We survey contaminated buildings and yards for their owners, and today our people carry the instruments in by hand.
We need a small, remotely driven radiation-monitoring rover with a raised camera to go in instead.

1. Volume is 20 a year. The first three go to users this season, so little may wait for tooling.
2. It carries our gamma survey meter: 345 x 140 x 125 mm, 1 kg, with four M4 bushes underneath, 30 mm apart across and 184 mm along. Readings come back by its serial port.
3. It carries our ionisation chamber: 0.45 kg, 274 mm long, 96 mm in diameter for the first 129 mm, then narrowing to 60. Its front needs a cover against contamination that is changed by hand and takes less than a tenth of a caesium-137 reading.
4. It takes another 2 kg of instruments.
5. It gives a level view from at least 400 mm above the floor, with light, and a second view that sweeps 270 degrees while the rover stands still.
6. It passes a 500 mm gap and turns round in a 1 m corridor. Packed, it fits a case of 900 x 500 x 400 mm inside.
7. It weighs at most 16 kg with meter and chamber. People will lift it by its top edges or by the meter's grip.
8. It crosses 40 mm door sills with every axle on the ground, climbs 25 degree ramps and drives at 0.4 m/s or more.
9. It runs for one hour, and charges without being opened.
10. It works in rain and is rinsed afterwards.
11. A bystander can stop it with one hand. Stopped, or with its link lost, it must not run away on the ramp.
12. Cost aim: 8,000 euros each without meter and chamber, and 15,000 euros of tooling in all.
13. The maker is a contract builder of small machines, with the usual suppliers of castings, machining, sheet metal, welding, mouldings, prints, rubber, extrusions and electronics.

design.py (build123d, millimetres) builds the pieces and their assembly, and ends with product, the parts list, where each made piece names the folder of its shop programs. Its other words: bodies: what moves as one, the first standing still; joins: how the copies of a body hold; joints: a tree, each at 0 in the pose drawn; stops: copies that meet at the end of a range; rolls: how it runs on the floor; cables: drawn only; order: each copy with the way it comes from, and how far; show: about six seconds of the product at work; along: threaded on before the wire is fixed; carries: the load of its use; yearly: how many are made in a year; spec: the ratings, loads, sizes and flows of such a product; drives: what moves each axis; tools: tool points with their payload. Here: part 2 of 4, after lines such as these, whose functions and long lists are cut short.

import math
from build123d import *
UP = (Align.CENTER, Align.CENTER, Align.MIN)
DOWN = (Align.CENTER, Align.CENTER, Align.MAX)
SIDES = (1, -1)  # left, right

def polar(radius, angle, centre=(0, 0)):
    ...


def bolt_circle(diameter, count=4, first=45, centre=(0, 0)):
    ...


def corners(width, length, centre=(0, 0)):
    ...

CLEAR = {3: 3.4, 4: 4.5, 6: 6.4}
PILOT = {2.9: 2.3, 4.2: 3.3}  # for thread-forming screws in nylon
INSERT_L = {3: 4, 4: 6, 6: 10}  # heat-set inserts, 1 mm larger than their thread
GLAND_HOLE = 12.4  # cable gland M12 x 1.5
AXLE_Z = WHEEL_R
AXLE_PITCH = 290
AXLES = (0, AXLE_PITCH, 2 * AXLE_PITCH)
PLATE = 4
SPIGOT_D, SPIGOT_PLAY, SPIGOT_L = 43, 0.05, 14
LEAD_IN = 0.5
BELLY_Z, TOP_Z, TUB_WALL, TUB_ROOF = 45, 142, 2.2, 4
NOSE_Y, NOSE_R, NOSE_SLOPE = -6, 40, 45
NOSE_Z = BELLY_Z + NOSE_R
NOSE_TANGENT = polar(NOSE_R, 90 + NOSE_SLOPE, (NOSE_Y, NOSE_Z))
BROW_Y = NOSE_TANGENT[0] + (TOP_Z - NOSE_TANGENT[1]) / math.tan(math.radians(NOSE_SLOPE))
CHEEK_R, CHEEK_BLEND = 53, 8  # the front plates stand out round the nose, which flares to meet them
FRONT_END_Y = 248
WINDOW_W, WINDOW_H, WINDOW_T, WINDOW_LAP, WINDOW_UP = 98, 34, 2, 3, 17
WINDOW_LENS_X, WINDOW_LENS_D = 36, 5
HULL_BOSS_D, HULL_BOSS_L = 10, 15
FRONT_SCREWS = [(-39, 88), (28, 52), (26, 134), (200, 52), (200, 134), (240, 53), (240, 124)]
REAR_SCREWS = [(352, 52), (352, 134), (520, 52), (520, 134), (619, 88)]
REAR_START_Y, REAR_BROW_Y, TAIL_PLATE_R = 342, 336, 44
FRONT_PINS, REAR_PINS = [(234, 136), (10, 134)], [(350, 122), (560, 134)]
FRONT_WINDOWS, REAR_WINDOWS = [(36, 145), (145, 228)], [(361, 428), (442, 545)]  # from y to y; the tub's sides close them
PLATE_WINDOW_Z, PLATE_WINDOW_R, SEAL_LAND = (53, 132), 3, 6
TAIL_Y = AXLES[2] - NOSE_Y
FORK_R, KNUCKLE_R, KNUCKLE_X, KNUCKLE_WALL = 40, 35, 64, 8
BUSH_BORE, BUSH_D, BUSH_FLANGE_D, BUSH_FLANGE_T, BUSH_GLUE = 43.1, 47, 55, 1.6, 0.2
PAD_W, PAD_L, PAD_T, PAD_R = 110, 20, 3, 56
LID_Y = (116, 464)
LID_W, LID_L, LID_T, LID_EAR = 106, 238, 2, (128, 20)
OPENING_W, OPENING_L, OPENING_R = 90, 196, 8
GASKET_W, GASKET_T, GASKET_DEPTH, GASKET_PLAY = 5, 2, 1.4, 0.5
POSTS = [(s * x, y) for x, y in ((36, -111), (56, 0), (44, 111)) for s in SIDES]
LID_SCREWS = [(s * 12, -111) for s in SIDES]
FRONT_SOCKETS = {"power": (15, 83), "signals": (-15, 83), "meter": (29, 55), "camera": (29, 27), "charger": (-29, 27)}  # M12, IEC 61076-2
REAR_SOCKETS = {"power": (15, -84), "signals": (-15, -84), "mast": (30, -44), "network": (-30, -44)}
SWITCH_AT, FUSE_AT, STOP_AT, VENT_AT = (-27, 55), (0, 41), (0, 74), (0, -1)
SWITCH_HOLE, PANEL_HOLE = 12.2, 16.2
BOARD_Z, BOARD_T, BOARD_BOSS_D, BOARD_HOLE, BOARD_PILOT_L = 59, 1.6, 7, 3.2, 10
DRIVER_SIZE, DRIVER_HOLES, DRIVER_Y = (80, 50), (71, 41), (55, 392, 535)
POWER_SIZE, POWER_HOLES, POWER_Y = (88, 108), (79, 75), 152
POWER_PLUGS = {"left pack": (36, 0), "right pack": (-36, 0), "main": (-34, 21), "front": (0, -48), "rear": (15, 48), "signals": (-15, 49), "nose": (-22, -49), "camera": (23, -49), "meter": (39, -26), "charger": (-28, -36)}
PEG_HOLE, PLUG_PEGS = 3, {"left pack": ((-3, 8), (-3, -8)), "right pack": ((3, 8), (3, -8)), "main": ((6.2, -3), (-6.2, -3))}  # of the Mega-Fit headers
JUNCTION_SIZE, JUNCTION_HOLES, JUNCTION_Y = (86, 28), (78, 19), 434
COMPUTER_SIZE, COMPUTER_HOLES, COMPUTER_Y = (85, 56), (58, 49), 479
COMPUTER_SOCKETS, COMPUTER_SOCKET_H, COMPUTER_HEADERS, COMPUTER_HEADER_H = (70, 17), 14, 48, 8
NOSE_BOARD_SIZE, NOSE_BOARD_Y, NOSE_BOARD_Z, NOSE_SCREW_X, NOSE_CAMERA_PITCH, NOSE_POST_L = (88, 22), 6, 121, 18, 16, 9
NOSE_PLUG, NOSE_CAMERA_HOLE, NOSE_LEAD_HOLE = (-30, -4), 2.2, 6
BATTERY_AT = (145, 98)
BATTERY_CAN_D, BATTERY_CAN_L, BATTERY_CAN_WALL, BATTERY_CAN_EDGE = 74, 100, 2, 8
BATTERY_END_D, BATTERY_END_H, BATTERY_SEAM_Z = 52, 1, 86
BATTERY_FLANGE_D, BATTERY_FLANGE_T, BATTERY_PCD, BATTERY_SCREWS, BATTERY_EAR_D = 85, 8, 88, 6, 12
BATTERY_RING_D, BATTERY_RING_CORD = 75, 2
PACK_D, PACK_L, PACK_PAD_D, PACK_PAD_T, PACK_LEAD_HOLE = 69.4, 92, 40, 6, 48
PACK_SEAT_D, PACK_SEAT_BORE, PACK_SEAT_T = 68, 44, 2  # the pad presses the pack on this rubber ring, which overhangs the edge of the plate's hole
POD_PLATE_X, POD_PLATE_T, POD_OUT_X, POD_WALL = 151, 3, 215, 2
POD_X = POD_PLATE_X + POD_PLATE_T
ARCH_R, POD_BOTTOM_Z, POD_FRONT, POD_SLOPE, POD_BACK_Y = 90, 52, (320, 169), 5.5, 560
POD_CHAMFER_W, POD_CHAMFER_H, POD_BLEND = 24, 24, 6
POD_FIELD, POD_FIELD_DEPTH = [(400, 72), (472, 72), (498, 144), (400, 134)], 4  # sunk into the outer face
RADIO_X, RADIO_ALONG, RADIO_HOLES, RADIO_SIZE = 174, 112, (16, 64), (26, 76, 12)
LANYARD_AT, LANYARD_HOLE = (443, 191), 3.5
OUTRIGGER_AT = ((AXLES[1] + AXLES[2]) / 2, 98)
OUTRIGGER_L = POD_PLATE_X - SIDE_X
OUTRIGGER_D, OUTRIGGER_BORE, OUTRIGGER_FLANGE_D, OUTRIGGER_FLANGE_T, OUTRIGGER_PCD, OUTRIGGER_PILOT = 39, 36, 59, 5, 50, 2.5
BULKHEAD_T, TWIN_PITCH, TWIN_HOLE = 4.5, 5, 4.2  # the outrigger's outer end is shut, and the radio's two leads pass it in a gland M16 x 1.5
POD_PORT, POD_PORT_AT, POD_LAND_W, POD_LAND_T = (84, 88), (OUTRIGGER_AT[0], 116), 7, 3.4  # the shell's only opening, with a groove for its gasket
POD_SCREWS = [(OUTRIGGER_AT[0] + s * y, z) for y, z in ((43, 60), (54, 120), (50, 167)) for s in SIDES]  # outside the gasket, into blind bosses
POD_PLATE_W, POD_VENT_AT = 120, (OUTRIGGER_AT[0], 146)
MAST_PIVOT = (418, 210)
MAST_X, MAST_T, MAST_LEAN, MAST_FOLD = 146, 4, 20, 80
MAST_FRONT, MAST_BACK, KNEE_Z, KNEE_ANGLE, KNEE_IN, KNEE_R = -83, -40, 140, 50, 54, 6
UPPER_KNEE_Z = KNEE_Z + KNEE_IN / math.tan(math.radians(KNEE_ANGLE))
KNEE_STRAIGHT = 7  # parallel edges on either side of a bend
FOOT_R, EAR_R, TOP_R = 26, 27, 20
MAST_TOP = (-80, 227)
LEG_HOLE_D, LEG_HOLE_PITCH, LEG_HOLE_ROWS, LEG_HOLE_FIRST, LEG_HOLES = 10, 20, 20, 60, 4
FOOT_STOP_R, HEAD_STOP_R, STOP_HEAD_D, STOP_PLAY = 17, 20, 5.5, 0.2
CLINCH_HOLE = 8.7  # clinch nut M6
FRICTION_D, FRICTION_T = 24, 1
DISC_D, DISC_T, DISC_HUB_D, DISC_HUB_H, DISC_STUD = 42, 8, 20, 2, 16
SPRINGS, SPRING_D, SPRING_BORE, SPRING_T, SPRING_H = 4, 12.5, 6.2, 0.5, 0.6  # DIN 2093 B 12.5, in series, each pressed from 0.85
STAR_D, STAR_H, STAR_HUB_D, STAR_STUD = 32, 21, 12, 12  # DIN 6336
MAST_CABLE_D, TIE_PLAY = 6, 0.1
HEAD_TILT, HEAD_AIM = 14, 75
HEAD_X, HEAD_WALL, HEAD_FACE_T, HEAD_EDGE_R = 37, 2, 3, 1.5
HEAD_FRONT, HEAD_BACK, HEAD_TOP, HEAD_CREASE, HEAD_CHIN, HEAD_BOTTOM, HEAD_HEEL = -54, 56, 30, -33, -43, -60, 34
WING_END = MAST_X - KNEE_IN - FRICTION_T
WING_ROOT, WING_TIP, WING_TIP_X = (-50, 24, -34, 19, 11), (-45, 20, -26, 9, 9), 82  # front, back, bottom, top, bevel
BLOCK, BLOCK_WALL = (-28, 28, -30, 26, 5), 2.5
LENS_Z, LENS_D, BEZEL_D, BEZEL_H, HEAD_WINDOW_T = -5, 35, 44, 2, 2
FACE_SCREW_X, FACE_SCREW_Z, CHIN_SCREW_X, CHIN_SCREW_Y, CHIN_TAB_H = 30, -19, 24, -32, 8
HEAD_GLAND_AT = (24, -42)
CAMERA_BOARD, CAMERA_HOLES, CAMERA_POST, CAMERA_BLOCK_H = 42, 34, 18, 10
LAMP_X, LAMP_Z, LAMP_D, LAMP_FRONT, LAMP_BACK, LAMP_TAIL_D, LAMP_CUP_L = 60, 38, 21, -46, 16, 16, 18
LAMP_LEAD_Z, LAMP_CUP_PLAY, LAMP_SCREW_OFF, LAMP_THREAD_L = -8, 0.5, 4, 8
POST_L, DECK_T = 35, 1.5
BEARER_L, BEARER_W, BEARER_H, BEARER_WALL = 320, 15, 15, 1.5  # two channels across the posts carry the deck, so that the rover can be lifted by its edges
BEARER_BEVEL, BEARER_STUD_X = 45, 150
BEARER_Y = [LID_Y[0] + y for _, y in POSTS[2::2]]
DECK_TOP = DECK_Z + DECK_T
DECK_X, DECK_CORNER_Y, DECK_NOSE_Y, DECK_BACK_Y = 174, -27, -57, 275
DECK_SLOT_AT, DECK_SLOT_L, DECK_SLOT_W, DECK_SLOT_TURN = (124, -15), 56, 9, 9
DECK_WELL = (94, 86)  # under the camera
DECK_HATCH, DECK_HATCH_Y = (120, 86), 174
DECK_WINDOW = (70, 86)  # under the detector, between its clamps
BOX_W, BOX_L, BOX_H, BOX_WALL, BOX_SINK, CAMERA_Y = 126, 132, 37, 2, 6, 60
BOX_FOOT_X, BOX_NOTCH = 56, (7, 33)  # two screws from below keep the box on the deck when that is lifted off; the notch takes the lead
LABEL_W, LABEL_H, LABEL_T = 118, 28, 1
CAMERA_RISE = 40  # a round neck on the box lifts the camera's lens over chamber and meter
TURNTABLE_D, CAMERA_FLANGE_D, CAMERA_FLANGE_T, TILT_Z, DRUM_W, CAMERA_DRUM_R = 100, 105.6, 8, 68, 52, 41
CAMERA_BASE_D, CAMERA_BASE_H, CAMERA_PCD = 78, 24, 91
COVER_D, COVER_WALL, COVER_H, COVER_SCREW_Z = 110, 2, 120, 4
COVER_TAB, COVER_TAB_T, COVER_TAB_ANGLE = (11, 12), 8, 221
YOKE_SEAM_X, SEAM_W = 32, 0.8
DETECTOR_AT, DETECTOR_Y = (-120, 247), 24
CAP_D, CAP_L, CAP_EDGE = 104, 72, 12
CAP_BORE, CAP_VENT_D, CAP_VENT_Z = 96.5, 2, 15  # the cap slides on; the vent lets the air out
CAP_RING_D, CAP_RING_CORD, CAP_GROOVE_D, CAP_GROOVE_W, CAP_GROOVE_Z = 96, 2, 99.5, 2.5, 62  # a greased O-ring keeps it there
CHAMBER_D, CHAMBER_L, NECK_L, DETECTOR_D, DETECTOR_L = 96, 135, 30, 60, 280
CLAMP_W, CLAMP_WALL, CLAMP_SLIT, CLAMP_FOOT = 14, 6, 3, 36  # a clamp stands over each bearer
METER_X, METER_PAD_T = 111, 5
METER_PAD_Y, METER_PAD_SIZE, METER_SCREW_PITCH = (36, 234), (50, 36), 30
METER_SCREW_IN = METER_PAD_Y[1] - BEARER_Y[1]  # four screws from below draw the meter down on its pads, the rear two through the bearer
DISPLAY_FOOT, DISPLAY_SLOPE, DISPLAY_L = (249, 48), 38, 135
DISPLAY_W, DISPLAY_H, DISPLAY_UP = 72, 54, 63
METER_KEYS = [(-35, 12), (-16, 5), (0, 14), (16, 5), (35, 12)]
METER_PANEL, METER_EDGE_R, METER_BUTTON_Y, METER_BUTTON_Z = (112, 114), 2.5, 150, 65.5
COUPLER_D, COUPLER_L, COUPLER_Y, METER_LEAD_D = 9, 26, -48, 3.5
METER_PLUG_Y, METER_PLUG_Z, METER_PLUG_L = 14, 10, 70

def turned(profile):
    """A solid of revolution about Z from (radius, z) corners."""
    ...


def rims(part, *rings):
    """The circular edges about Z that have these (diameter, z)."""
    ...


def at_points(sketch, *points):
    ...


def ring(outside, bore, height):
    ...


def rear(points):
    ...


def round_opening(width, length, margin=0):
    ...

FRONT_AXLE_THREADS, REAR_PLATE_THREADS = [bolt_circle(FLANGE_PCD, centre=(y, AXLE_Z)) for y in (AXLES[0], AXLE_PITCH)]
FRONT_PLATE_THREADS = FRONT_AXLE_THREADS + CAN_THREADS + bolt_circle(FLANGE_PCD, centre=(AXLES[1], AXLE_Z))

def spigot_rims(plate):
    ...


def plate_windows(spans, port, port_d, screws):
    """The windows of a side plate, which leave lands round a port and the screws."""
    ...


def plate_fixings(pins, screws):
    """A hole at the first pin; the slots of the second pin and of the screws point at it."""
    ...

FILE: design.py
def make_front_plate():
    """Drawn flat: X runs rearward, Y upward."""
    with BuildPart() as plate:
        with BuildSketch():
            with Locations((NOSE_Y, NOSE_Z)):
                Circle(CHEEK_R)
            with Locations((AXLES[1], AXLE_Z)):
                Circle(FORK_R)
            Polygon((NOSE_Y, BELLY_Z - 1), (FRONT_END_Y, BELLY_Z - 1), (AXLES[1] - 3, AXLE_Z - FORK_R + 0.2), polar(FORK_R - 0.1, 62, (AXLES[1], AXLE_Z)), (FRONT_END_Y + 10, TOP_Z), (BROW_Y - 2, TOP_Z),
                    (NOSE_TANGENT[0] - 2, NOSE_TANGENT[1]), align=None)
            with Locations(*[(y, AXLE_Z) for y in AXLES[:2]]):
                Circle(SPIGOT_D / 2, mode=Mode.SUBTRACT)
            add(plate_fixings(FRONT_PINS, FRONT_SCREWS), mode=Mode.SUBTRACT)
            add(plate_windows(FRONT_WINDOWS, BATTERY_AT, BATTERY_PCD + BATTERY_EAR_D, FRONT_SCREWS), mode=Mode.SUBTRACT)
            with Locations(BATTERY_AT):
                Circle(PACK_LEAD_HOLE / 2, mode=Mode.SUBTRACT)
            with Locations(*FRONT_PLATE_THREADS):
                Circle(2, mode=Mode.SUBTRACT)
        extrude(amount=PLATE)
        chamfer(spigot_rims(plate), LEAD_IN)
    return plate.part


def make_rear_plate():
    """Drawn flat: X runs rearward from the waist, Y upward."""
    start, tail, outrigger = REAR_START_Y - AXLES[1], TAIL_Y - AXLES[1], rear([OUTRIGGER_AT])[0]
    with BuildPart() as plate:
        with BuildSketch() as flat:
            with Locations((tail, NOSE_Z)):
                Circle(TAIL_PLATE_R)
            Polygon((start, BELLY_Z - 1), (tail, BELLY_Z - 1), polar(TAIL_PLATE_R - 0.1, 90 - NOSE_SLOPE, (tail, NOSE_Z)), (AXLE_PITCH - BROW_Y + 4, TOP_Z), (start, TOP_Z), align=None)
            fillet(flat.vertices().group_by(Axis.X)[0], 2)
            with Locations((AXLE_PITCH, AXLE_Z)):
                Circle(SPIGOT_D / 2, mode=Mode.SUBTRACT)
            with Locations(*REAR_PLATE_THREADS):
                Circle(2, mode=Mode.SUBTRACT)
            with Locations(outrigger):
                Circle(OUTRIGGER_D / 2 + 0.15, mode=Mode.SUBTRACT)
            with Locations(*bolt_circle(OUTRIGGER_PCD, centre=outrigger)):
                Circle(CLEAR[4] / 2, mode=Mode.SUBTRACT)
            add(plate_fixings(rear(REAR_PINS), rear(REAR_SCREWS)), mode=Mode.SUBTRACT)
            add(plate_windows([(a - AXLES[1], b - AXLES[1]) for a, b in REAR_WINDOWS], outrigger, OUTRIGGER_FLANGE_D + 2 * SEAL_LAND, rear(REAR_SCREWS)), mode=Mode.SUBTRACT)
        extrude(amount=PLATE)
        chamfer(spigot_rims(plate), LEAD_IN)
    return plate.part


def make_waist_bush():
    with BuildPart() as bush:
        Cylinder(BUSH_D / 2, KNUCKLE_WALL, align=DOWN)
        Cylinder(BUSH_FLANGE_D / 2, BUSH_FLANGE_T, align=UP)
        Cylinder(BUSH_BORE / 2, 2 * KNUCKLE_WALL, mode=Mode.SUBTRACT)
        chamfer(rims(bush, (BUSH_D, -KNUCKLE_WALL), (BUSH_BORE, BUSH_FLANGE_T)), LEAD_IN)
    return bush.part


def panel(width, length, thickness, radius, holes=()):
    """A flat piece with round corners and (x, y, diameter) holes."""
    with BuildPart() as flat:
        with BuildSketch():
            RectangleRounded(width, length, radius)
            for x, y, diameter in holes:
                with Locations((x, y)):
                    Circle(diameter / 2, mode=Mode.SUBTRACT)
        extrude(amount=thickness)
    return flat.part


def sized(points, diameter):
    return [(x, y, diameter) for x, y in points]


def make_stop_pad():
    return panel(PAD_W, PAD_L, PAD_T, 2)


WINDOW_LENSES = [(s * WINDOW_LENS_X, 0) for s in SIDES]


def make_nose_window():
    return panel(WINDOW_W, WINDOW_H, WINDOW_T, 1.5, sized(WINDOW_LENSES, WINDOW_LENS_D + 0.2))


def make_window_lens():
    r = WINDOW_LENS_D / 2
    return turned([(0, -WINDOW_T), (r, -WINDOW_T), (r, 0), (r + 1, 0), (r + 1, 0.5), (r - 0.5, 1.2), (0, 1.2)])


def lid(sockets, holes):
    with BuildPart() as cover:
        with BuildSketch() as flat:
            Rectangle(LID_W, LID_L)
            Rectangle(*LID_EAR)  # for the middle screws
            fillet(flat.vertices(), 4)
            for x, y, diameter in sized(POSTS + LID_SCREWS, CLEAR[4]) + sized([VENT_AT], GLAND_HOLE) + sized(sockets.values(), PANEL_HOLE) + holes:
                with Locations((x, y)):
                    Circle(diameter / 2, mode=Mode.SUBTRACT)
        extrude(amount=LID_T)
    return cover.part


def make_front_lid():
    return lid(FRONT_SOCKETS, sized([SWITCH_AT, FUSE_AT], SWITCH_HOLE))


def make_rear_lid():
    return lid(REAR_SOCKETS, sized([STOP_AT], PANEL_HOLE))


def gasket(width, length):
    with BuildPart() as frame:
        with BuildSketch():
            add(round_opening(width, length, GASKET_W))
            add(round_opening(width, length), mode=Mode.SUBTRACT)
        extrude(amount=GASKET_T)
    return frame.part


def make_lid_gasket():
    return gasket(OPENING_W, OPENING_L)


def make_driver_board():
    return panel(*DRIVER_SIZE, BOARD_T, 2, sized(corners(*DRIVER_HOLES), BOARD_HOLE))


def make_power_board():
    pegs = [(POWER_PLUGS[name][0] + x, POWER_PLUGS[name][1] + y) for name, pair in PLUG_PEGS.items() for x, y in pair]
    return panel(*POWER_SIZE, BOARD_T, 2, sized(corners(*POWER_HOLES), BOARD_HOLE) + sized(pegs, PEG_HOLE))


def make_junction_board():
    return panel(*JUNCTION_SIZE, BOARD_T, 2, sized(corners(*JUNCTION_HOLES), BOARD_HOLE))


NOSE_CAMERA_SCREWS = [(s * NOSE_CAMERA_PITCH / 2, 0) for s in SIDES]


def make_nose_board():
    return panel(*NOSE_BOARD_SIZE, BOARD_T, 2, sized([(s * NOSE_SCREW_X, 0) for s in SIDES], BOARD_HOLE) + sized(NOSE_CAMERA_SCREWS, NOSE_CAMERA_HOLE) + [(0, 0, NOSE_LEAD_HOLE)])


def make_nose_camera():
    with BuildPart() as camera:
        Box(22, 18, 7, align=UP)
        fillet(camera.edges().filter_by(Axis.Z), 2)
        Cylinder(6, 16, align=UP)
        chamfer(camera.edges().group_by(Axis.Z)[-1], 1)
        with Locations(*NOSE_CAMERA_SCREWS):
            Cylinder(1, 5, align=UP, mode=Mode.SUBTRACT)
    return camera.part


def make_computer():
    with BuildPart() as computer:
        add(panel(*COMPUTER_SIZE, BOARD_T, 3, sized(corners(*COMPUTER_HOLES), BOARD_HOLE)))
        with Locations((0, 0, BOARD_T)):
            Box(30, 30, 3, align=UP)
            with GridLocations(4, 0, 8, 1):
                Box(1.5, 30, 12, align=UP)  # heat sink
            with GridLocations(*COMPUTER_SOCKETS, 2, 2):
                Box(15, 14, COMPUTER_SOCKET_H, align=UP)  # network and serial sockets
            with GridLocations(0, COMPUTER_HEADERS, 1, 2):
                Box(36, 5, COMPUTER_HEADER_H, align=UP)  # headers for supply, bus and cameras
    return computer.part


# ---------------------------------------------------------------- batteries


def make_battery_can():
    with BuildPart() as can:
        Cylinder(BATTERY_CAN_D / 2, BATTERY_CAN_L, align=UP)
        fillet(can.edges().group_by(Axis.Z)[-1], BATTERY_CAN_EDGE)
        with Locations((0, 0, BATTERY_CAN_L)):
            Cone(BATTERY_END_D / 2, BATTERY_END_D / 2 - BATTERY_END_H, BATTERY_END_H, align=UP)
        with BuildSketch():
            Circle(BATTERY_FLANGE_D / 2)
            with PolarLocations(BATTERY_PCD / 2, BATTERY_SCREWS):
                Circle(BATTERY_EAR_D / 2)
                Circle(CLEAR[4] / 2, mode=Mode.SUBTRACT)
        extrude(amount=BATTERY_FLANGE_T)
        with BuildSketch(Plane.XZ) as room:
            Rectangle(BATTERY_CAN_D / 2 - BATTERY_CAN_WALL, BATTERY_CAN_L - BATTERY_CAN_WALL, align=Align.MIN)
            fillet(room.vertices().group_by(Axis.Y)[-1].sort_by(Axis.X)[-1], BATTERY_CAN_EDGE - BATTERY_CAN_WALL)
            with Locations((BATTERY_RING_D / 2, 0)):  # O-ring groove
                Rectangle(1.4 * BATTERY_RING_CORD, 0.75 * BATTERY_RING_CORD, align=Align.MIN)
            with Locations((BATTERY_CAN_D / 2, BATTERY_SEAM_Z)):  # seam round the end
                Rectangle(SEAM_W, SEAM_W)
        revolve(axis=Axis.Z, mode=Mode.SUBTRACT)
    return can.part


def make_battery_pad():
    with BuildPart() as pad:
        Cylinder(PACK_PAD_D / 2, PACK_PAD_T, align=UP)
    return pad.part


def make_battery_seat():
    return ring(PACK_SEAT_D, PACK_SEAT_BORE, PACK_SEAT_T)


def make_battery_pack():
    with BuildPart() as pack:
        Cylinder(PACK_D / 2, PACK_L, align=UP)
        fillet(pack.edges().filter_by(GeomType.CIRCLE), 3)
        Box(18, 10, 8, align=DOWN)  # keyed socket
    return pack.part


# ---------------------------------------------------------------- side pods

# the pod's sloping top, with its origin at the front edge; pods are drawn in the rear hull's frame
POD_TOP = Plane((0, *rear([POD_FRONT])[0]), x_dir=(1, 0, 0), z_dir=(0, *polar(1, 90 + POD_SLOPE)))
RADIO_SCREWS = corners(*RADIO_HOLES, (RADIO_X, RADIO_ALONG))


def pod_outline(wall=0):
    front = rear([POD_FRONT])[0]
    back = POD_BACK_Y - AXLES[1] - wall
    top = lambda y: (y, front[1] + (y - front[0]) * math.tan(math.radians(POD_SLOPE)) - wall)
    with BuildSketch() as outline:
        Polygon((front[0] + wall, POD_BOTTOM_Z + wall), (back, POD_BOTTOM_Z + wall), top(back), top(front[0] + wall), align=None)
        with Locations((0, AXLE_Z), (AXLE_PITCH, AXLE_Z)):
            Circle(ARCH_R + wall, mode=Mode.SUBTRACT)
    return outline.sketch


def pod_body(wall=0):
    with BuildPart() as body:
        with BuildSketch(Plane.YZ.offset(POD_X + wall)):
            add(pod_outline(wall))
        extrude(amount=POD_OUT_X - POD_X - 2 * wall)
        slope = Plane(POD_TOP.from_local_coords((POD_OUT_X - POD_CHAMFER_W, 0, 0)), z_dir=POD_TOP.x_dir * POD_CHAMFER_H + POD_TOP.z_dir * POD_CHAMFER_W)
        split(bisect_by=slope.offset(-wall), keep=Keep.BOTTOM)
        fillet(body.faces().filter_by(slope).edges().sort_by(SortBy.LENGTH)[-2:], POD_BLEND - wall)
        for depth in (0, POD_FIELD_DEPTH):
            with BuildSketch(Plane.YZ.offset(POD_OUT_X - wall - depth)):
                Polygon(*rear(POD_FIELD), align=None)
                offset(amount=wall / 2 - 1.5 * depth + 1, kind=Kind.INTERSECTION)
        loft(ruled=True, mode=Mode.SUBTRACT)
    return body.part


def make_left_pod():
    port = rear([POD_PORT_AT])[0]
    with BuildPart() as pod:
        add(pod_body())
        add(pod_body(POD_WALL), mode=Mode.SUBTRACT)
        with BuildSketch(Plane.YZ.offset(POD_X)):  # land for the gasket
            with Locations(port):
                add(round_opening(*POD_PORT, POD_LAND_W))
            add(pod_outline(), mode=Mode.INTERSECT)
        extrude(amount=POD_LAND_T)
        with BuildSketch(Plane.YZ.offset(POD_X)):
            with Locations(*rear(POD_SCREWS)):
                Circle(HULL_BOSS_D / 2)
        extrude(amount=INSERT_L[4] + 3)
        for margin, depth in ((GASKET_W + GASKET_PLAY, GASKET_DEPTH), (0, POD_LAND_T)):
            with BuildSketch(Plane.YZ.offset(POD_X)):
                with Locations(port):
                    add(round_opening(*POD_PORT, margin))
            extrude(amount=depth, mode=Mode.SUBTRACT)
        with BuildSketch(Plane.YZ.offset(POD_X)):
            with Locations(*rear(POD_SCREWS)):
                Circle(2.5)
        extrude(amount=INSERT_L[4] + 1.5, mode=Mode.SUBTRACT)
        with BuildSketch(POD_TOP):
            with Locations(*RADIO_SCREWS):
                Circle(CLEAR[3] / 2)
        extrude(amount=-POD_WALL - 1, mode=Mode.SUBTRACT)
    return pod.part


def make_right_pod():
    with BuildPart() as pod:
        add(make_left_pod())
        mirror(about=Plane.YZ, mode=Mode.REPLACE)
    return pod.part


def make_pod_gasket():
    return gasket(*POD_PORT)


FOOT_STOP = (MAST_PIVOT[0], MAST_PIVOT[1] - FOOT_STOP_R)


def make_pod_plate():
    """Drawn flat: X runs rearward from the waist, Y upward."""
    pivot, stop, outrigger = rear([MAST_PIVOT, FOOT_STOP, OUTRIGGER_AT])
    with BuildPart() as plate:
        with BuildSketch():
            add(pod_outline())
            with Locations(pivot):  # ear for the mast
                Circle(EAR_R)
            Polygon(polar(EAR_R - 0.1, 155, pivot), (pivot[0] - 50, POD_FRONT[1] - 10), (pivot[0] + 40, POD_FRONT[1] - 10), polar(EAR_R - 0.1, 15, pivot), align=None)
            with Locations(outrigger):
                Rectangle(POD_PLATE_W, AXLE_PITCH, mode=Mode.INTERSECT)
            with Locations(*rear([POD_VENT_AT])):
                Circle(GLAND_HOLE / 2, mode=Mode.SUBTRACT)
            with Locations(pivot):
                Circle(CLEAR[6] / 2, mode=Mode.SUBTRACT)
            with Locations(stop):
                Circle(1.5, mode=Mode.SUBTRACT)
            with Locations(*rear([LANYARD_AT])):
                Circle(LANYARD_HOLE / 2, mode=Mode.SUBTRACT)
            with Locations(outrigger):
                Circle(OUTRIGGER_D / 2 + 0.15, mode=Mode.SUBTRACT)
            with Locations(*bolt_circle(OUTRIGGER_PCD, centre=outrigger)):
                Circle(CLEAR[4] / 2, mode=Mode.SUBTRACT)
            with Locations(*rear(POD_SCREWS)):
                Circle(CLEAR[4] / 2, mode=Mode.SUBTRACT)
        extrude(amount=POD_PLATE_T)
    return plate.part


def make_outrigger():
    with BuildPart() as outrigger:
        with Locations((0, 0, -OUTRIGGER_PILOT)):
            Cylinder(OUTRIGGER_D / 2, OUTRIGGER_L + 2 * OUTRIGGER_PILOT, align=UP)
        with BuildSketch(Plane.XY, Plane.XY.offset(OUTRIGGER_L - OUTRIGGER_FLANGE_T)):
            Circle(OUTRIGGER_FLANGE_D / 2)
            with Locations(*bolt_circle(OUTRIGGER_PCD)):
                Circle(2, mode=Mode.SUBTRACT)
        extrude(amount=OUTRIGGER_FLANGE_T)
        with Locations((0, 0, OUTRIGGER_L + OUTRIGGER_PILOT - BULKHEAD_T)):
            Cylinder(OUTRIGGER_BORE / 2, 2 * OUTRIGGER_L, align=DOWN, mode=Mode.SUBTRACT)
            Cylinder(8, BULKHEAD_T, align=UP, mode=Mode.SUBTRACT)
        chamfer(rims(outrigger, (OUTRIGGER_D, -OUTRIGGER_PILOT), (OUTRIGGER_D, OUTRIGGER_L + OUTRIGGER_PILOT), (OUTRIGGER_FLANGE_D, 0), (OUTRIGGER_FLANGE_D, OUTRIGGER_L)), LEAD_IN)
    return outrigger.part


def make_radio():
    with BuildPart() as radio:
        Box(*RADIO_SIZE, align=DOWN)
        fillet(radio.edges().filter_by(Axis.Z), 2)
        with Locations(*corners(*RADIO_HOLES)):
            Cylinder(1.5, 7, align=DOWN, mode=Mode.SUBTRACT)
    return radio.part


# ---------------------------------------------------------------- mast

LEG_MIDDLE = (MAST_FRONT + MAST_BACK) / 2
LEG_ANGLE = math.degrees(math.atan2(KNEE_Z - KNEE_STRAIGHT, LEG_MIDDLE))
# the inner face of the left leg's sloping part, with its origin in the middle
SLANT = Plane((-KNEE_IN / 2 + MAST_T / 2, LEG_MIDDLE, (KNEE_Z + UPPER_KNEE_Z) / 2), x_dir=(0, 1, 0), z_dir=(math.cos(math.radians(KNEE_ANGLE)), 0, math.sin(math.radians(KNEE_ANGLE)))).offset(-MAST_T / 2)
PLUMB = MAST_LEAN - 90  # straight down, in a leg's side view


def stop_slot(centre, radius, travel, head):
    """An arc slot whose ends meet a screw head after exactly that travel."""
    play = math.degrees(STOP_PLAY / radius)
    with BuildSketch() as slot:
        with BuildLine() as path:
            CenterArc(centre, radius, PLUMB + play, travel - 2 * play)
        SlotArc(path.edge(), head + 2 * STOP_PLAY)
    return slot.sketch


def leg_side():
    """A leg as seen from the side, with the holes of its two upright parts."""
    low, high, heel = KNEE_Z - KNEE_STRAIGHT, UPPER_KNEE_Z + KNEE_STRAIGHT, (MAST_BACK, MAST_TOP[1] + 8)
    with BuildSketch() as side:
        Polygon(polar(TOP_R, LEG_ANGLE - 90), (MAST_BACK, low), heel, polar(TOP_R - 0.1, 70, MAST_TOP), polar(TOP_R - 0.1, 205, MAST_TOP), (MAST_FRONT, high), (MAST_FRONT, low), polar(TOP_R, LEG_ANGLE + 90), align=None)
        fillet(at_points(side, heel), 8)
        Circle(FOOT_R)
        Circle(CLINCH_HOLE / 2, mode=Mode.SUBTRACT)
        add(stop_slot((0, 0), FOOT_STOP_R, MAST_FOLD, STOP_HEAD_D), mode=Mode.SUBTRACT)
        with Locations(MAST_TOP):
            Circle(TOP_R)
            Circle(CLEAR[6] / 2, mode=Mode.SUBTRACT)
        add(stop_slot(MAST_TOP, HEAD_STOP_R, HEAD_AIM, STOP_HEAD_D), mode=Mode.SUBTRACT)
        with Locations(Location((*polar(LEG_HOLE_FIRST, LEG_ANGLE), 0), (0, 0, LEG_ANGLE))):
            with GridLocations(LEG_HOLE_PITCH, LEG_HOLE_ROWS, LEG_HOLES, 2, align=(Align.MIN, Align.CENTER)):
                Circle(LEG_HOLE_D / 2, mode=Mode.SUBTRACT)
    return side.sketch


def make_left_mast_leg():
    shift = MAST_T / 2 * math.tan(math.radians(KNEE_ANGLE / 2))
    outer = [(MAST_T, -2 * FOOT_R), (MAST_T, KNEE_Z + shift), (MAST_T - KNEE_IN, UPPER_KNEE_Z + shift), (MAST_T - KNEE_IN, MAST_TOP[1] + 2 * TOP_R)]
    inner = [(0, -2 * FOOT_R), (0, KNEE_Z - shift), (-KNEE_IN, UPPER_KNEE_Z - shift), (-KNEE_IN, MAST_TOP[1] + 2 * TOP_R)]
    with BuildPart() as leg:
        with BuildSketch(Plane.XZ) as section:
            Polygon(*outer, *inner[::-1], align=None)
            fillet(at_points(section, inner[1], outer[2]), KNEE_R)
            fillet(at_points(section, outer[1], inner[2]), KNEE_R + MAST_T)
        extrude(amount=2 * MAST_FRONT, both=True)
        with BuildSketch(Plane.YZ):
            add(leg_side())
        extrude(amount=2 * KNEE_IN, both=True, mode=Mode.INTERSECT)
        with BuildSketch(SLANT):
            with GridLocations(LEG_HOLE_ROWS, LEG_HOLE_PITCH, 2, 2):
                Circle(LEG_HOLE_D / 2)
        extrude(amount=MAST_T, mode=Mode.SUBTRACT)
    return leg.part


def make_right_mast_leg():
    with BuildPart() as leg:
        add(make_left_mast_leg())
        mirror(about=Plane.YZ, mode=Mode.REPLACE)
    return leg.part


def make_friction_washer():
    return ring(FRICTION_D, CLEAR[6], FRICTION_T)


def make_disc_spring():
    """As fitted; its small end is up."""
    rise = SPRING_H - SPRING_T
    return turned([(SPRING_D / 2, 0), (SPRING_D / 2, SPRING_T), (SPRING_BORE / 2, SPRING_H), (SPRING_BORE / 2, rise)])


def make_disc_knob():
    with BuildPart() as knob:
        with BuildSketch(Plane.XY.offset(DISC_HUB_H)):
            Circle(DISC_D / 2)
            with PolarLocations(DISC_D / 2 + 1, 18):
                Circle(2.2, mode=Mode.SUBTRACT)
        extrude(amount=DISC_T)
        Cylinder(DISC_HUB_D / 2, DISC_HUB_H, align=UP)
        with Locations((0, 0, DISC_HUB_H + DISC_T)):
            Cone(DISC_D / 4, DISC_D / 3, 2, align=DOWN, mode=Mode.SUBTRACT)
        Cylinder(3, DISC_STUD, align=DOWN)
    return knob.part


def make_star_knob():
    with BuildPart() as knob:
        with BuildSketch() as star:
            Circle(STAR_D / 2)
            with PolarLocations(0.56 * STAR_D, 7):
                Circle(0.15 * STAR_D, mode=Mode.SUBTRACT)
            fillet(star.vertices(), 0.06 * STAR_D)
        extrude(amount=STAR_H)
        add(turned([(0, 0), (STAR_HUB_D / 2, 0), (STAR_HUB_D / 2, 4), (STAR_D / 2 + 0.5, STAR_H - 6), (STAR_D / 2 + 0.5, STAR_H - 3), (STAR_D / 4, STAR_H), (0, STAR_H)]), mode=Mode.INTERSECT)
        Cylinder(3, STAR_STUD, align=DOWN)
    return knob.part


def make_cable_tie():
    """Drawn round the cable and, through two holes, round the leg, whose inner face is z = 0."""
    half, r, t = (LEG_HOLE_ROWS - LEG_HOLE_D) / 2 + 0.2, MAST_CABLE_D / 2 + TIE_PLAY, 1
    with BuildPart() as tie:
        with BuildSketch(Plane.XZ) as loop:
            Polygon((half, MAST_T), (-half, MAST_T), (-half, -r), (-r / 2, -2 * r), (r / 2, -2 * r), (half, -r), align=None)
            room = loop.sketch
            offset(amount=t)
            add(room, mode=Mode.SUBTRACT)
        extrude(amount=1.25, both=True)
        with Locations((0, 0, MAST_T + t / 2)):
            Box(4.5, 4.5, 3.5, align=UP)
    return tie.part


# ---------------------------------------------------------------- head


def head_outline():
    with BuildSketch() as outline:
        Polygon((HEAD_FRONT, HEAD_TOP), (HEAD_FRONT, HEAD_CREASE), (HEAD_CHIN, HEAD_BOTTOM), (HEAD_HEEL, HEAD_BOTTOM), (HEAD_BACK, HEAD_CREASE), (HEAD_BACK, HEAD_TOP), align=None)
    return outline.sketch


def face_outline():
    """All that lies in front of the seam between face and housing."""
    with BuildSketch() as outline:
        Polygon((HEAD_FRONT - 1, HEAD_TOP), (HEAD_FRONT - 1, HEAD_BOTTOM), (HEAD_CHIN + HEAD_FACE_T, HEAD_BOTTOM), (HEAD_FRONT + HEAD_FACE_T, HEAD_CREASE), (HEAD_FRONT + HEAD_FACE_T, HEAD_TOP), align=None)
    return outline.sketch


def bevelled(front, back, bottom, top, bevel, wall=0):
    with BuildSketch() as section:
        with Locations((front + wall, bottom + wall)):
            Rectangle(back - front - 2 * wall, top - bottom - 2 * wall, align=Align.MIN)
        chamfer(section.vertices(), bevel - wall / 2)
    return section.sketch


def wing(wall=0):
    with BuildPart() as body:
        for x, size in ((HEAD_X - HEAD_WALL - wall, WING_ROOT), (WING_TIP_X - 2 * wall, WING_TIP)):
            with BuildSketch(Plane.YZ.offset(x)):
                add(bevelled(*size, wall))
        loft(ruled=True)
    return body.part


HEAD_STOP = polar(HEAD_STOP_R, HEAD_TILT - 90)


def pivot_bosses():
    with BuildSketch() as bosses:
        Circle(FRICTION_D / 2)
        with Locations(HEAD_STOP):
            SlotOverall(FRICTION_D, HULL_BOSS_D, rotation=HEAD_TILT - 90)
    return bosses.sketch

def make_head_housing():
    cup_back = LAMP_BACK + HEAD_WALL
    with BuildPart() as housing:
        with BuildSketch(Plane.YZ):
            add(head_outline())
        extrude(amount=HEAD_X)
        fillet(housing.faces().sort_by(Axis.X)[-1].edges(), HEAD_EDGE_R)
        add(wing())
        with BuildSketch(Plane.YZ.offset(WING_END)):  # block for the pivot
            add(bevelled(*BLOCK))
        extrude(amount=WING_TIP_X - 4 - WING_END)
        with BuildSketch(Plane.XZ.offset(-cup_back)):  # cup for the lamp on its post
            with Locations((LAMP_X, LAMP_Z)):
                Circle(LAMP_TAIL_D / 2 + HEAD_WALL)
                Rectangle(LAMP_TAIL_D, LAMP_Z, align=(Align.CENTER, Align.MAX))
        extrude(amount=LAMP_CUP_L)
        add(wing(HEAD_WALL), mode=Mode.SUBTRACT)
        with BuildSketch(Plane.YZ.offset(WING_END - BLOCK_WALL)):  # the block is hollow round its bosses, and open to the wing
            add(bevelled(*BLOCK, BLOCK_WALL))
            add(pivot_bosses(), mode=Mode.SUBTRACT)
        extrude(amount=WING_TIP_X - 4 + 2 * BLOCK_WALL - WING_END, mode=Mode.SUBTRACT)
        with BuildSketch(Plane.YZ.offset(WING_END - BLOCK_WALL)):
            add(bevelled(*WING_TIP, HEAD_WALL))
            add(bevelled(*BLOCK, BLOCK_WALL), mode=Mode.INTERSECT)
            add(pivot_bosses(), mode=Mode.SUBTRACT)
        extrude(amount=WING_TIP_X - 5 + BLOCK_WALL - WING_END, mode=Mode.SUBTRACT)
        with BuildSketch(Plane.YZ):
            Polygon((HEAD_FRONT, HEAD_TOP - HEAD_WALL), (HEAD_FRONT, HEAD_BOTTOM + HEAD_WALL), (HEAD_HEEL - 1, HEAD_BOTTOM + HEAD_WALL), (HEAD_BACK - HEAD_WALL, HEAD_CREASE + 1), (HEAD_BACK - HEAD_WALL, HEAD_TOP - HEAD_WALL), align=None)
        extrude(amount=HEAD_X - HEAD_WALL, mode=Mode.SUBTRACT)
        with BuildSketch(Plane.XZ.offset(-HEAD_FRONT - HEAD_FACE_T)):  # boss for the face screw
            with Locations((FACE_SCREW_X + 4, FACE_SCREW_Z)):
                SlotOverall(16, 8)
            with Locations((HEAD_X - 1, FACE_SCREW_Z)):
                Rectangle(10, 10, align=(Align.MIN, Align.CENTER), mode=Mode.SUBTRACT)
            with Locations((FACE_SCREW_X, FACE_SCREW_Z)):
                Circle(PILOT[2.9] / 2, mode=Mode.SUBTRACT)
        extrude(amount=-10)
        with BuildSketch(Plane.YZ):
            add(face_outline())
        extrude(amount=HEAD_X, mode=Mode.SUBTRACT)
        with Locations((CHIN_SCREW_X, CHIN_SCREW_Y, HEAD_BOTTOM)):
            Cylinder(CLEAR[3] / 2, HEAD_WALL, align=UP, mode=Mode.SUBTRACT)
        with BuildSketch(Plane.YZ.offset(HEAD_X)):
            with Locations(HEAD_GLAND_AT):
                Circle(GLAND_HOLE / 2)
        extrude(amount=-HEAD_WALL, mode=Mode.SUBTRACT)
        for point, thread in (((0, 0), 6), (HEAD_STOP, 3)):
            with BuildSketch(Plane.YZ.offset(WING_END)):
                with Locations(point):
                    Circle((thread + 1) / 2)
            extrude(amount=-INSERT_L[thread] - 1.5, mode=Mode.SUBTRACT)
        with BuildSketch(Plane.XZ.offset(-LAMP_BACK)):
            with Locations((LAMP_X, LAMP_Z)):
                Circle((LAMP_TAIL_D + LAMP_CUP_PLAY) / 2)
        extrude(amount=LAMP_CUP_L, mode=Mode.SUBTRACT)
        with BuildSketch(Plane.XZ.offset(-LAMP_BACK)):  # the lamp's screw and lead
            with Locations(*[(LAMP_X, LAMP_Z + s * LAMP_SCREW_OFF) for s in SIDES]):
                Circle(CLEAR[3] / 2)
        extrude(amount=-HEAD_WALL, mode=Mode.SUBTRACT)
        with BuildSketch(Plane.XZ.offset(-WING_ROOT[1] - 1)):  # the lead enters the wing here, potted in sealant
            with Locations((LAMP_X, LAMP_LEAD_Z)):
                Circle(CLEAR[3] / 2)
        extrude(amount=8, mode=Mode.SUBTRACT)
        mirror(about=Plane.YZ)
    return housing.part


HEAD_FACE = Plane((0, HEAD_FRONT, LENS_Z), x_dir=(1, 0, 0), z_dir=(0, -1, 0))


def make_head_face():
    floor = HEAD_BOTTOM + HEAD_WALL
    with BuildPart() as face:
        with BuildSketch(Plane.YZ):
            add(head_outline())
        extrude(amount=HEAD_X, both=True)
        fillet(face.faces().filter_by(Axis.X).edges(), HEAD_EDGE_R)
        with BuildSketch(Plane.YZ):
            add(face_outline())
        extrude(amount=HEAD_X, both=True, mode=Mode.INTERSECT)
        with Locations(HEAD_FACE):
            Cone(BEZEL_D / 2, BEZEL_D / 2 - BEZEL_H, BEZEL_H, align=UP)
        with BuildSketch(HEAD_FACE.offset(-HEAD_FACE_T)):  # posts of the camera
            with Locations(*corners(CAMERA_HOLES, CAMERA_HOLES)):
                Circle(BOARD_BOSS_D / 2)
                Circle(PILOT[2.9] / 2, mode=Mode.SUBTRACT)
        extrude(amount=-CAMERA_POST)
        with Locations(*[(s * CHIN_SCREW_X, CHIN_SCREW_Y + 4, floor) for s in SIDES]):  # tabs for the chin screws
            Box(9, CHIN_SCREW_Y + 4 - HEAD_CHIN + 0.5, CHIN_TAB_H, align=(Align.CENTER, Align.MAX, Align.MIN))
        with Locations(*[(s * CHIN_SCREW_X, CHIN_SCREW_Y, floor) for s in SIDES]):
            Cylinder(PILOT[2.9] / 2, CHIN_TAB_H, align=UP, mode=Mode.SUBTRACT)
        with Locations(HEAD_FACE.offset(BEZEL_H)):
            Cylinder(LENS_D / 2 + 0.2, HEAD_WINDOW_T, align=DOWN, mode=Mode.SUBTRACT)
            Cylinder(LENS_D / 2 - 2.5, BEZEL_H + HEAD_FACE_T, align=DOWN, mode=Mode.SUBTRACT)
        with BuildSketch(HEAD_FACE):
            with Locations(*[(s * FACE_SCREW_X, FACE_SCREW_Z - LENS_Z) for s in SIDES]):
                Circle(CLEAR[3] / 2)
        extrude(amount=-HEAD_FACE_T, mode=Mode.SUBTRACT)
    return face.part


def make_head_window():
    with BuildPart() as window:
        Cylinder(LENS_D / 2, HEAD_WINDOW_T, align=UP)
    return window.part


def make_mast_camera():
    with BuildPart() as camera:
        add(panel(CAMERA_BOARD, CAMERA_BOARD, BOARD_T, 3, sized(corners(CAMERA_HOLES, CAMERA_HOLES), BOARD_HOLE)))
        Cylinder(14.5, BOARD_T + CAMERA_POST + 2, align=UP)
        with Locations((0, 0, BOARD_T + CAMERA_POST + 2)):
            Cone(7, 12, 2, align=DOWN, mode=Mode.SUBTRACT)
        Box(26, 26, CAMERA_BLOCK_H, align=DOWN)  # second board and socket
    return camera.part


def make_lamp_body():
    """The back is z = 0."""
    length = LAMP_BACK - LAMP_FRONT
    with BuildPart() as lamp:
        add(turned([(0, 0), (LAMP_TAIL_D / 2, 0), (LAMP_TAIL_D / 2, LAMP_CUP_L), (LAMP_D / 2, LAMP_CUP_L + 5), (LAMP_D / 2, length - 1), (LAMP_D / 2 - 1, length), (LAMP_D / 4, length), (LAMP_D / 4, length - 3), (0, length - 3)]))
        with Locations((0, -LAMP_SCREW_OFF)):
            Cylinder(1.5, LAMP_THREAD_L, align=UP, mode=Mode.SUBTRACT)
    return lamp.part


def make_lamp_lens():
    with BuildPart() as lens:
        with Locations((0, 0, LAMP_BACK - LAMP_FRONT - 3)):
            Cylinder(LAMP_D / 4, 2.5, align=UP)
    return lens.part


# ---------------------------------------------------------------- deck and instruments

DECK_POSTS = [(x, y + LID_Y[0]) for x, y in POSTS]
METER_SCREWS = [(METER_X + s * METER_SCREW_PITCH / 2, y + inward * METER_SCREW_IN) for y, inward in zip(METER_PAD_Y, SIDES) for s in SIDES]
BEARER_STUDS = [(s * BEARER_STUD_X, y) for y in BEARER_Y for s in SIDES]
BOX_FEET = [(s * BOX_FOOT_X, CAMERA_Y) for s in SIDES]
CLAMP_SCREWS = [(DETECTOR_AT[0] + s * CLAMP_FOOT / 3, y) for y in BEARER_Y for s in SIDES]


def make_deck():
    with BuildPart() as deck:
        with BuildSketch() as flat:
            with BuildLine():
                Polyline((DECK_X, DECK_CORNER_Y), (DECK_X, DECK_BACK_Y), (-DECK_X, DECK_BACK_Y), (-DECK_X, DECK_CORNER_Y))
                ThreePointArc((-DECK_X, DECK_CORNER_Y), (0, DECK_NOSE_Y), (DECK_X, DECK_CORNER_Y))
            make_face()
            fillet(flat.vertices(), 5)
            for s in SIDES:
                with Locations((s * DECK_SLOT_AT[0], DECK_SLOT_AT[1])):
                    SlotOverall(DECK_SLOT_L, DECK_SLOT_W, rotation=s * DECK_SLOT_TURN, mode=Mode.SUBTRACT)
            for spot, size in (((0, CAMERA_Y), DECK_WELL), ((0, DECK_HATCH_Y), DECK_HATCH), ((DETECTOR_AT[0], sum(BEARER_Y) / 2), DECK_WINDOW)):
                with Locations(spot):
                    add(round_opening(*size), mode=Mode.SUBTRACT)
            for points, diameter in ((DECK_POSTS + CLAMP_SCREWS + METER_SCREWS + BOX_FEET, CLEAR[4]), (BEARER_STUDS, 3)):
                with Locations(*points):
                    Circle(diameter / 2, mode=Mode.SUBTRACT)
        extrude(amount=DECK_T)
    return deck.part


def bearer_holes(at_y):
    """(x, diameter) of the screws and studs that pass the bearer at that y."""
    return [(x, diameter) for points, diameter in ((DECK_POSTS + CLAMP_SCREWS + METER_SCREWS, CLEAR[4]), (BEARER_STUDS, CLEAR[3])) for x, y in points if y == at_y]


def bearer(at_y):
    """Drawn on its back; its ends are sawn aslant."""
    with BuildPart() as channel:
        with BuildSketch(Plane.XZ):
            Trapezoid(BEARER_L, BEARER_H, 90 - BEARER_BEVEL, align=(Align.CENTER, Align.MIN))
        extrude(amount=BEARER_W / 2, both=True)
        with Locations((0, 0, BEARER_WALL)):
            Box(BEARER_L, BEARER_W - 2 * BEARER_WALL, BEARER_H, align=UP, mode=Mode.SUBTRACT)
        for x, diameter in bearer_holes(at_y):
            with Locations((x, 0)):
                Cylinder(diameter / 2, BEARER_WALL, align=UP, mode=Mode.SUBTRACT)
    return channel.part


def make_front_bearer():
    return bearer(BEARER_Y[0])


def make_rear_bearer():
    return bearer(BEARER_Y[1])


BOX_SCREWS = [(x, y - CAMERA_Y) for x, y in DECK_POSTS[:4]]


def make_camera_box():
    with BuildPart() as box:
        with BuildSketch():
            RectangleRounded(BOX_W, BOX_L, 3)
        extrude(amount=BOX_H)
        chamfer(box.faces().sort_by(Axis.Z)[-1].edges(), 0.8)
        Box(BOX_W - 2 * BOX_WALL, BOX_L - 2 * BOX_WALL, BOX_H - 3, align=UP, mode=Mode.SUBTRACT)
        with Locations(*BOX_SCREWS):
            Cylinder(5.5, BOX_H, align=UP)
            Cylinder(CLEAR[4] / 2, BOX_H, align=UP, mode=Mode.SUBTRACT)
        with Locations(*[(x, y - CAMERA_Y) for x, y in BOX_FEET]):
            Cylinder(5.5, 14, align=UP)
            Cylinder(PILOT[4.2] / 2, 14, align=UP, mode=Mode.SUBTRACT)
        with BuildSketch(Plane.XZ.offset(-BOX_L / 2)):
            with Locations((FRONT_SOCKETS["camera"][0], 0)):
                SlotOverall(2 * BOX_NOTCH[1], BOX_NOTCH[0], rotation=90)
        extrude(amount=BOX_WALL, mode=Mode.SUBTRACT)
        with Locations((0, 0, BOX_H)):
            with Locations(*BOX_SCREWS):
                Cylinder(3.9, BOX_SINK, align=DOWN, mode=Mode.SUBTRACT)
            Cylinder(COVER_D / 2, CAMERA_RISE, align=UP)  # neck, open to the box below
        with Locations((0, 0, BOX_H - 3)):
            Cylinder(COVER_D / 2 - BOX_WALL, CAMERA_RISE, align=UP, mode=Mode.SUBTRACT)
        with Locations((0, 0, BOX_H + CAMERA_RISE)):
            Cylinder(CAMERA_BASE_D / 2 + 0.3, 3, align=DOWN, mode=Mode.SUBTRACT)
            with Locations(*bolt_circle(CAMERA_PCD, 3, 30)):
                Cylinder(CLEAR[3] / 2, 3, align=DOWN, mode=Mode.SUBTRACT)
    return box.part


def make_label_plate():
    return panel(LABEL_W, LABEL_H, LABEL_T, 1)


COVER_SCREW_ANGLES = (90, 210, 330)


def radial(radius, angle, z):
    return Plane((*polar(radius, angle), z), z_dir=(*polar(1, angle), 0))


def make_camera_base():
    with BuildPart() as base:
        Cylinder(CAMERA_FLANGE_D / 2, CAMERA_FLANGE_T, align=UP)
        chamfer(base.edges().group_by(Axis.Z)[-1], 0.8)
        Cylinder(CAMERA_BASE_D / 2, CAMERA_BASE_H, align=DOWN)
        Cylinder(15.1, CAMERA_FLANGE_T, align=UP, mode=Mode.SUBTRACT)
        with Locations(*bolt_circle(CAMERA_PCD, 3, 30)):
            Cylinder(1.5, 6.5, align=UP, mode=Mode.SUBTRACT)
        with Locations(*[radial(CAMERA_FLANGE_D / 2, angle, COVER_SCREW_Z) for angle in COVER_SCREW_ANGLES]):
            Cylinder(1.5, 7, align=DOWN, mode=Mode.SUBTRACT)
    return base.part


def make_camera_yoke():
    r, foot = TURNTABLE_D / 2 - 1.5, CAMERA_FLANGE_T + 1
    with BuildPart() as yoke:
        with BuildSketch(Plane.XZ):
            with BuildLine():
                Polyline((r, TILT_Z), (r, foot), (0, foot), (0, TILT_Z + r))
                RadiusArc((0, TILT_Z + r), (r, TILT_Z), r)
            make_face()
        revolve(axis=Axis.Z)
        Box(TURNTABLE_D, 2 * CAMERA_DRUM_R, 2 * TILT_Z, align=UP, mode=Mode.INTERSECT)
        with BuildSketch(Plane.YZ):  # room for the tilting drum
            with Locations((0, TILT_Z)):
                Circle(CAMERA_DRUM_R + 1)
            with Locations((0, TILT_Z - CAMERA_DRUM_R + 5)):
                Rectangle(TURNTABLE_D, TURNTABLE_D, align=(Align.CENTER, Align.MIN))
        extrude(amount=DRUM_W / 2 + 0.5, both=True, mode=Mode.SUBTRACT)
        with BuildSketch(Plane.YZ):
            with Locations((0, TILT_Z)):
                Circle(6.1)
        extrude(amount=DRUM_W / 2 + 6, both=True, mode=Mode.SUBTRACT)
        with BuildSketch(*[Plane.YZ.offset(s * YOKE_SEAM_X) for s in SIDES]):  # seams of the side covers
            with Locations((0, foot)):
                Rectangle(TURNTABLE_D, TILT_Z + r, align=(Align.CENTER, Align.MIN))
            with Locations((0, TILT_Z / 2)):
                SlotCenterToCenter(TILT_Z, 2 * (math.sqrt(r**2 - YOKE_SEAM_X**2) - SEAM_W), rotation=90, mode=Mode.SUBTRACT)
        extrude(amount=SEAM_W / 2, both=True, mode=Mode.SUBTRACT)
        with Locations((0, 0, foot)):
            Cylinder(TURNTABLE_D / 2, 4, align=UP)
        Cylinder(15, foot, align=UP)
    return yoke.part


def camera_window():
    """The dark front of the drum, about the tilt axis."""
    with BuildPart() as window:
        with BuildSketch(Plane.XZ) as front:
            with Locations((0, -8)):
                Rectangle(DRUM_W - 6, 50)
            fillet(front.vertices().group_by(Axis.Y)[-1], 20)
            fillet(front.vertices().group_by(Axis.Y)[0], 5)
        extrude(amount=2 * CAMERA_DRUM_R)
        Cylinder(CAMERA_DRUM_R + 0.3, DRUM_W, rotation=(0, 90, 0), mode=Mode.INTERSECT)
        Cylinder(CAMERA_DRUM_R - 6, DRUM_W, rotation=(0, 90, 0), mode=Mode.SUBTRACT)
    return window.part


def make_camera_drum():
    with BuildPart() as drum:
        Cylinder(CAMERA_DRUM_R, DRUM_W, rotation=(0, 90, 0))
        fillet(drum.edges().filter_by(GeomType.CIRCLE), 1.5)
        Cylinder(6, DRUM_W + 11, rotation=(0, 90, 0))
        add(camera_window(), mode=Mode.SUBTRACT)
    return drum.part


def make_camera_window():
    with BuildPart() as window:
        add(camera_window())
        with Locations(Plane.XZ.offset(CAMERA_DRUM_R + 0.5)):
            with Locations((0, -2)):
                Cone(9, 15, 4.5, align=DOWN, mode=Mode.SUBTRACT)
    return window.part


def make_cover_tube():
    with BuildPart() as cover:
        Cylinder(COVER_D / 2, COVER_H, align=UP)
        Cylinder(COVER_D / 2 - COVER_WALL, COVER_H, align=UP, mode=Mode.SUBTRACT)
        with Locations(*[radial(COVER_D / 2, angle, COVER_SCREW_Z) for angle in COVER_SCREW_ANGLES]):
            Cylinder(CLEAR[3] / 2, 2 * COVER_WALL, align=DOWN, mode=Mode.SUBTRACT)
    return cover.part


def make_cover_top():
    with BuildPart() as top:
        Cylinder(COVER_D / 2, COVER_WALL, align=UP)
    return top.part


def make_cover_tab():
    with BuildPart() as tab:
        with BuildSketch():
            with Locations((COVER_D / 2, 0)):
                RectangleRounded(2 * COVER_TAB[0], COVER_TAB[1], 2)
            Circle(COVER_D / 2, mode=Mode.SUBTRACT)
        extrude(amount=COVER_TAB_T)
    return tab.part


def make_detector_cap():
    with BuildPart() as cap:
        Cylinder(CAP_D / 2, CAP_L, align=UP)
        fillet(cap.edges().group_by(Axis.Z)[0], CAP_EDGE)
        with Locations((0, 0, CAP_EDGE / 2)):
            Cylinder(CAP_BORE / 2, CAP_L, align=UP, mode=Mode.SUBTRACT)
        chamfer(rims(cap, (CAP_BORE, CAP_L)), 2 * LEAD_IN)
        with Locations((0, 0, CAP_GROOVE_Z)):
            Cylinder(CAP_GROOVE_D / 2, CAP_GROOVE_W, align=UP, mode=Mode.SUBTRACT)
        with Locations(radial(CAP_D / 2, 90, CAP_VENT_Z)):
            Cylinder(CAP_VENT_D / 2, CAP_D - CAP_BORE, align=DOWN, mode=Mode.SUBTRACT)
    return cap.part


def make_detector():
    front, big, small = CAP_EDGE / 2, CHAMBER_D / 2, DETECTOR_D / 2
    return turned([(0, front), (big - 1, front), (big, front + 1), (big, CHAMBER_L), (small, CHAMBER_L + NECK_L), (small, DETECTOR_L - 3), (small - 3, DETECTOR_L), (0, DETECTOR_L)])


def make_detector_plug():
    return turned([(0, DETECTOR_L), (9, DETECTOR_L), (9, DETECTOR_L + 20), (7, DETECTOR_L + 22), (4, DETECTOR_L + 40), (0, DETECTOR_L + 40)])


def clamp_ear(bore):
    """Where the pinch screw stands, on the outer side of the ring."""
    return -bore / 2 - CLAMP_WALL - 5


def detector_clamp(bore):
    """A slit ring on a foot; the origin lies on the detector's axis."""
    foot, ear = DECK_TOP - DETECTOR_AT[1], clamp_ear(bore)
    with BuildPart() as clamp:
        with BuildSketch(Plane.XZ):
            Circle(bore / 2 + CLAMP_WALL)
            Rectangle(CLAMP_FOOT, -foot, align=(Align.CENTER, Align.MAX))
            with Locations((ear + 3, -2)):
                RectangleRounded(16, 22, 2)
            Circle(bore / 2, mode=Mode.SUBTRACT)
            with Locations((ear, 0)):
                Rectangle(30, CLAMP_SLIT, mode=Mode.SUBTRACT)
        extrude(amount=CLAMP_W / 2, both=True)
        with Locations((ear, 0, 0)):
            Cylinder(CLEAR[4] / 2, 10, align=UP, mode=Mode.SUBTRACT)
            Cylinder(PILOT[4.2] / 2, 14, align=DOWN, mode=Mode.SUBTRACT)
        with Locations(*[(s * CLAMP_FOOT / 3, 0, foot) for s in SIDES]):
            Cylinder(PILOT[4.2] / 2, 12.5, align=UP, mode=Mode.SUBTRACT)
    return clamp.part


def make_front_clamp():
    return detector_clamp(CHAMBER_D)


def make_rear_clamp():
    return detector_clamp(DETECTOR_D)


def make_meter_pad():
    """The rear one lies turned round."""
    return panel(*METER_PAD_SIZE, METER_PAD_T, 5, sized([(s * METER_SCREW_PITCH / 2, METER_SCREW_IN) for s in SIDES], CLEAR[4]))


# the meter's sloping face; the meter's origin lies on its base, in line with the front axle
DISPLAY_PLANE = Plane((0, *DISPLAY_FOOT), x_dir=(1, 0, 0), z_dir=(0, *polar(1, 90 + DISPLAY_SLOPE)))
METER_PLAN = [(34, 3), (34, 58), (21, 78), (21, 168), (70, 254), (64, 336)]  # half its outline from above
METER_HEEL = (252, 39)
METER_SEAM = [(2, 84), (34, 80), (76, 62), (174, 56), METER_HEEL, polar(DISPLAY_L, DISPLAY_SLOPE, METER_HEEL)]
METER_TOP = [(2, 92), (36, 88), (78, 70), (174, 64), DISPLAY_FOOT, polar(DISPLAY_L, DISPLAY_SLOPE, DISPLAY_FOOT)]
METER_UNDERSIDE = [(11, 0), (58, 0), (60, 42), (198, 32), (216, 0), (280, 0)]


def meter_plan(inset):
    half = [(x - inset, y + inset * (k == 0) - inset * (k == 5)) for k, (x, y) in enumerate(METER_PLAN)]
    other = [(-x, y) for x, y in half]
    with BuildSketch() as plan:
        with BuildLine():
            Polyline(*half[::-1], *other)
            ThreePointArc(other[-1], (0, half[-1][1] + 11), half[-1])
        make_face()
        fillet(plan.vertices(), 6 - inset)
    return plan.sketch


def make_meter_case():
    with BuildPart() as case:
        with BuildSketch(Plane.YZ) as side:
            Polygon(*METER_UNDERSIDE, polar(112, DISPLAY_SLOPE, METER_HEEL), *METER_SEAM[4:0:-1], METER_SEAM[0], align=None)
            fillet(at_points(side, *METER_UNDERSIDE[2:4]), 12)
            fillet(at_points(side, *METER_UNDERSIDE[:2], *METER_UNDERSIDE[4:6]), 3)
        extrude(amount=METER_PLAN[4][0], both=True)
        with BuildSketch():
            add(meter_plan(1.5))
        extrude(amount=130, mode=Mode.INTERSECT)
        with Locations(*[(x - METER_X, y) for x, y in METER_SCREWS]):
            Cylinder(2, 9, align=UP, mode=Mode.SUBTRACT)
        with Locations(Plane.XZ.offset(-METER_PLUG_Y)):
            with Locations((0, METER_PLUG_Z)):
                Cylinder(8, 10, align=UP, mode=Mode.SUBTRACT)
    return case.part


def make_meter_cover():
    with BuildPart() as cover:
        with BuildSketch(Plane.YZ) as side:
            Polygon(*METER_SEAM, *METER_TOP[::-1], align=None)
            fillet(at_points(side, *METER_TOP[1:5]), 5)
        extrude(amount=METER_PLAN[4][0] + 1, both=True)
        with BuildSketch():
            add(meter_plan(0))
        extrude(amount=140, mode=Mode.INTERSECT)
        tops = cover.faces().filter_by(lambda face: face.normal_at().Z > 0.7)
        fillet([e for e in tops.edges() if sum(e in face.edges() for face in tops) == 1], METER_EDGE_R)
        with BuildSketch(DISPLAY_PLANE):  # the panel round display and keys is sunk
            RectangleRounded(*METER_PANEL, 10, align=(Align.CENTER, Align.MIN))
        extrude(amount=SEAM_W, both=True, mode=Mode.SUBTRACT)
        with BuildSketch(Plane.XY.offset(METER_BUTTON_Z - 3)):
            with Locations((0, METER_BUTTON_Y)):
                SlotOverall(15, 8)
        extrude(amount=10, mode=Mode.SUBTRACT)
        with BuildSketch(DISPLAY_PLANE):
            with Locations((0, DISPLAY_UP)):
                RectangleRounded(DISPLAY_W, DISPLAY_H, 2)
        extrude(amount=-5, mode=Mode.SUBTRACT)
        with BuildSketch(DISPLAY_PLANE.offset(-3)):
            with Locations(*METER_KEYS):
                SlotOverall(15, 8)
        extrude(amount=10, mode=Mode.SUBTRACT)
    return cover.part


def make_meter_display():
    return panel(DISPLAY_W, DISPLAY_H, 2, 2)


def make_meter_key():
    with BuildPart() as key:
        with BuildSketch():
            SlotOverall(15, 8)
        extrude(amount=5.5)
        fillet(key.faces().sort_by(Axis.Z)[-1].edges(), 1.5)
    return key.part


def make_meter_plug():
    return turned([(0, 0), (8, 0), (8, 6), (10, 6), (10, 22), (7.5, 24), (7.5, METER_PLUG_L - 14), (5, METER_PLUG_L), (0, METER_PLUG_L)])


def make_lead_coupler():
    r, bore = COUPLER_D / 2, METER_LEAD_D / 2
    return turned([(bore, 0), (r - 1.5, 0), (r - 0.5, 5), (r - 0.5, 11), (r, 11), (r, 19), (r - 0.5, 19), (r - 0.5, COUPLER_L), (bore, COUPLER_L)])
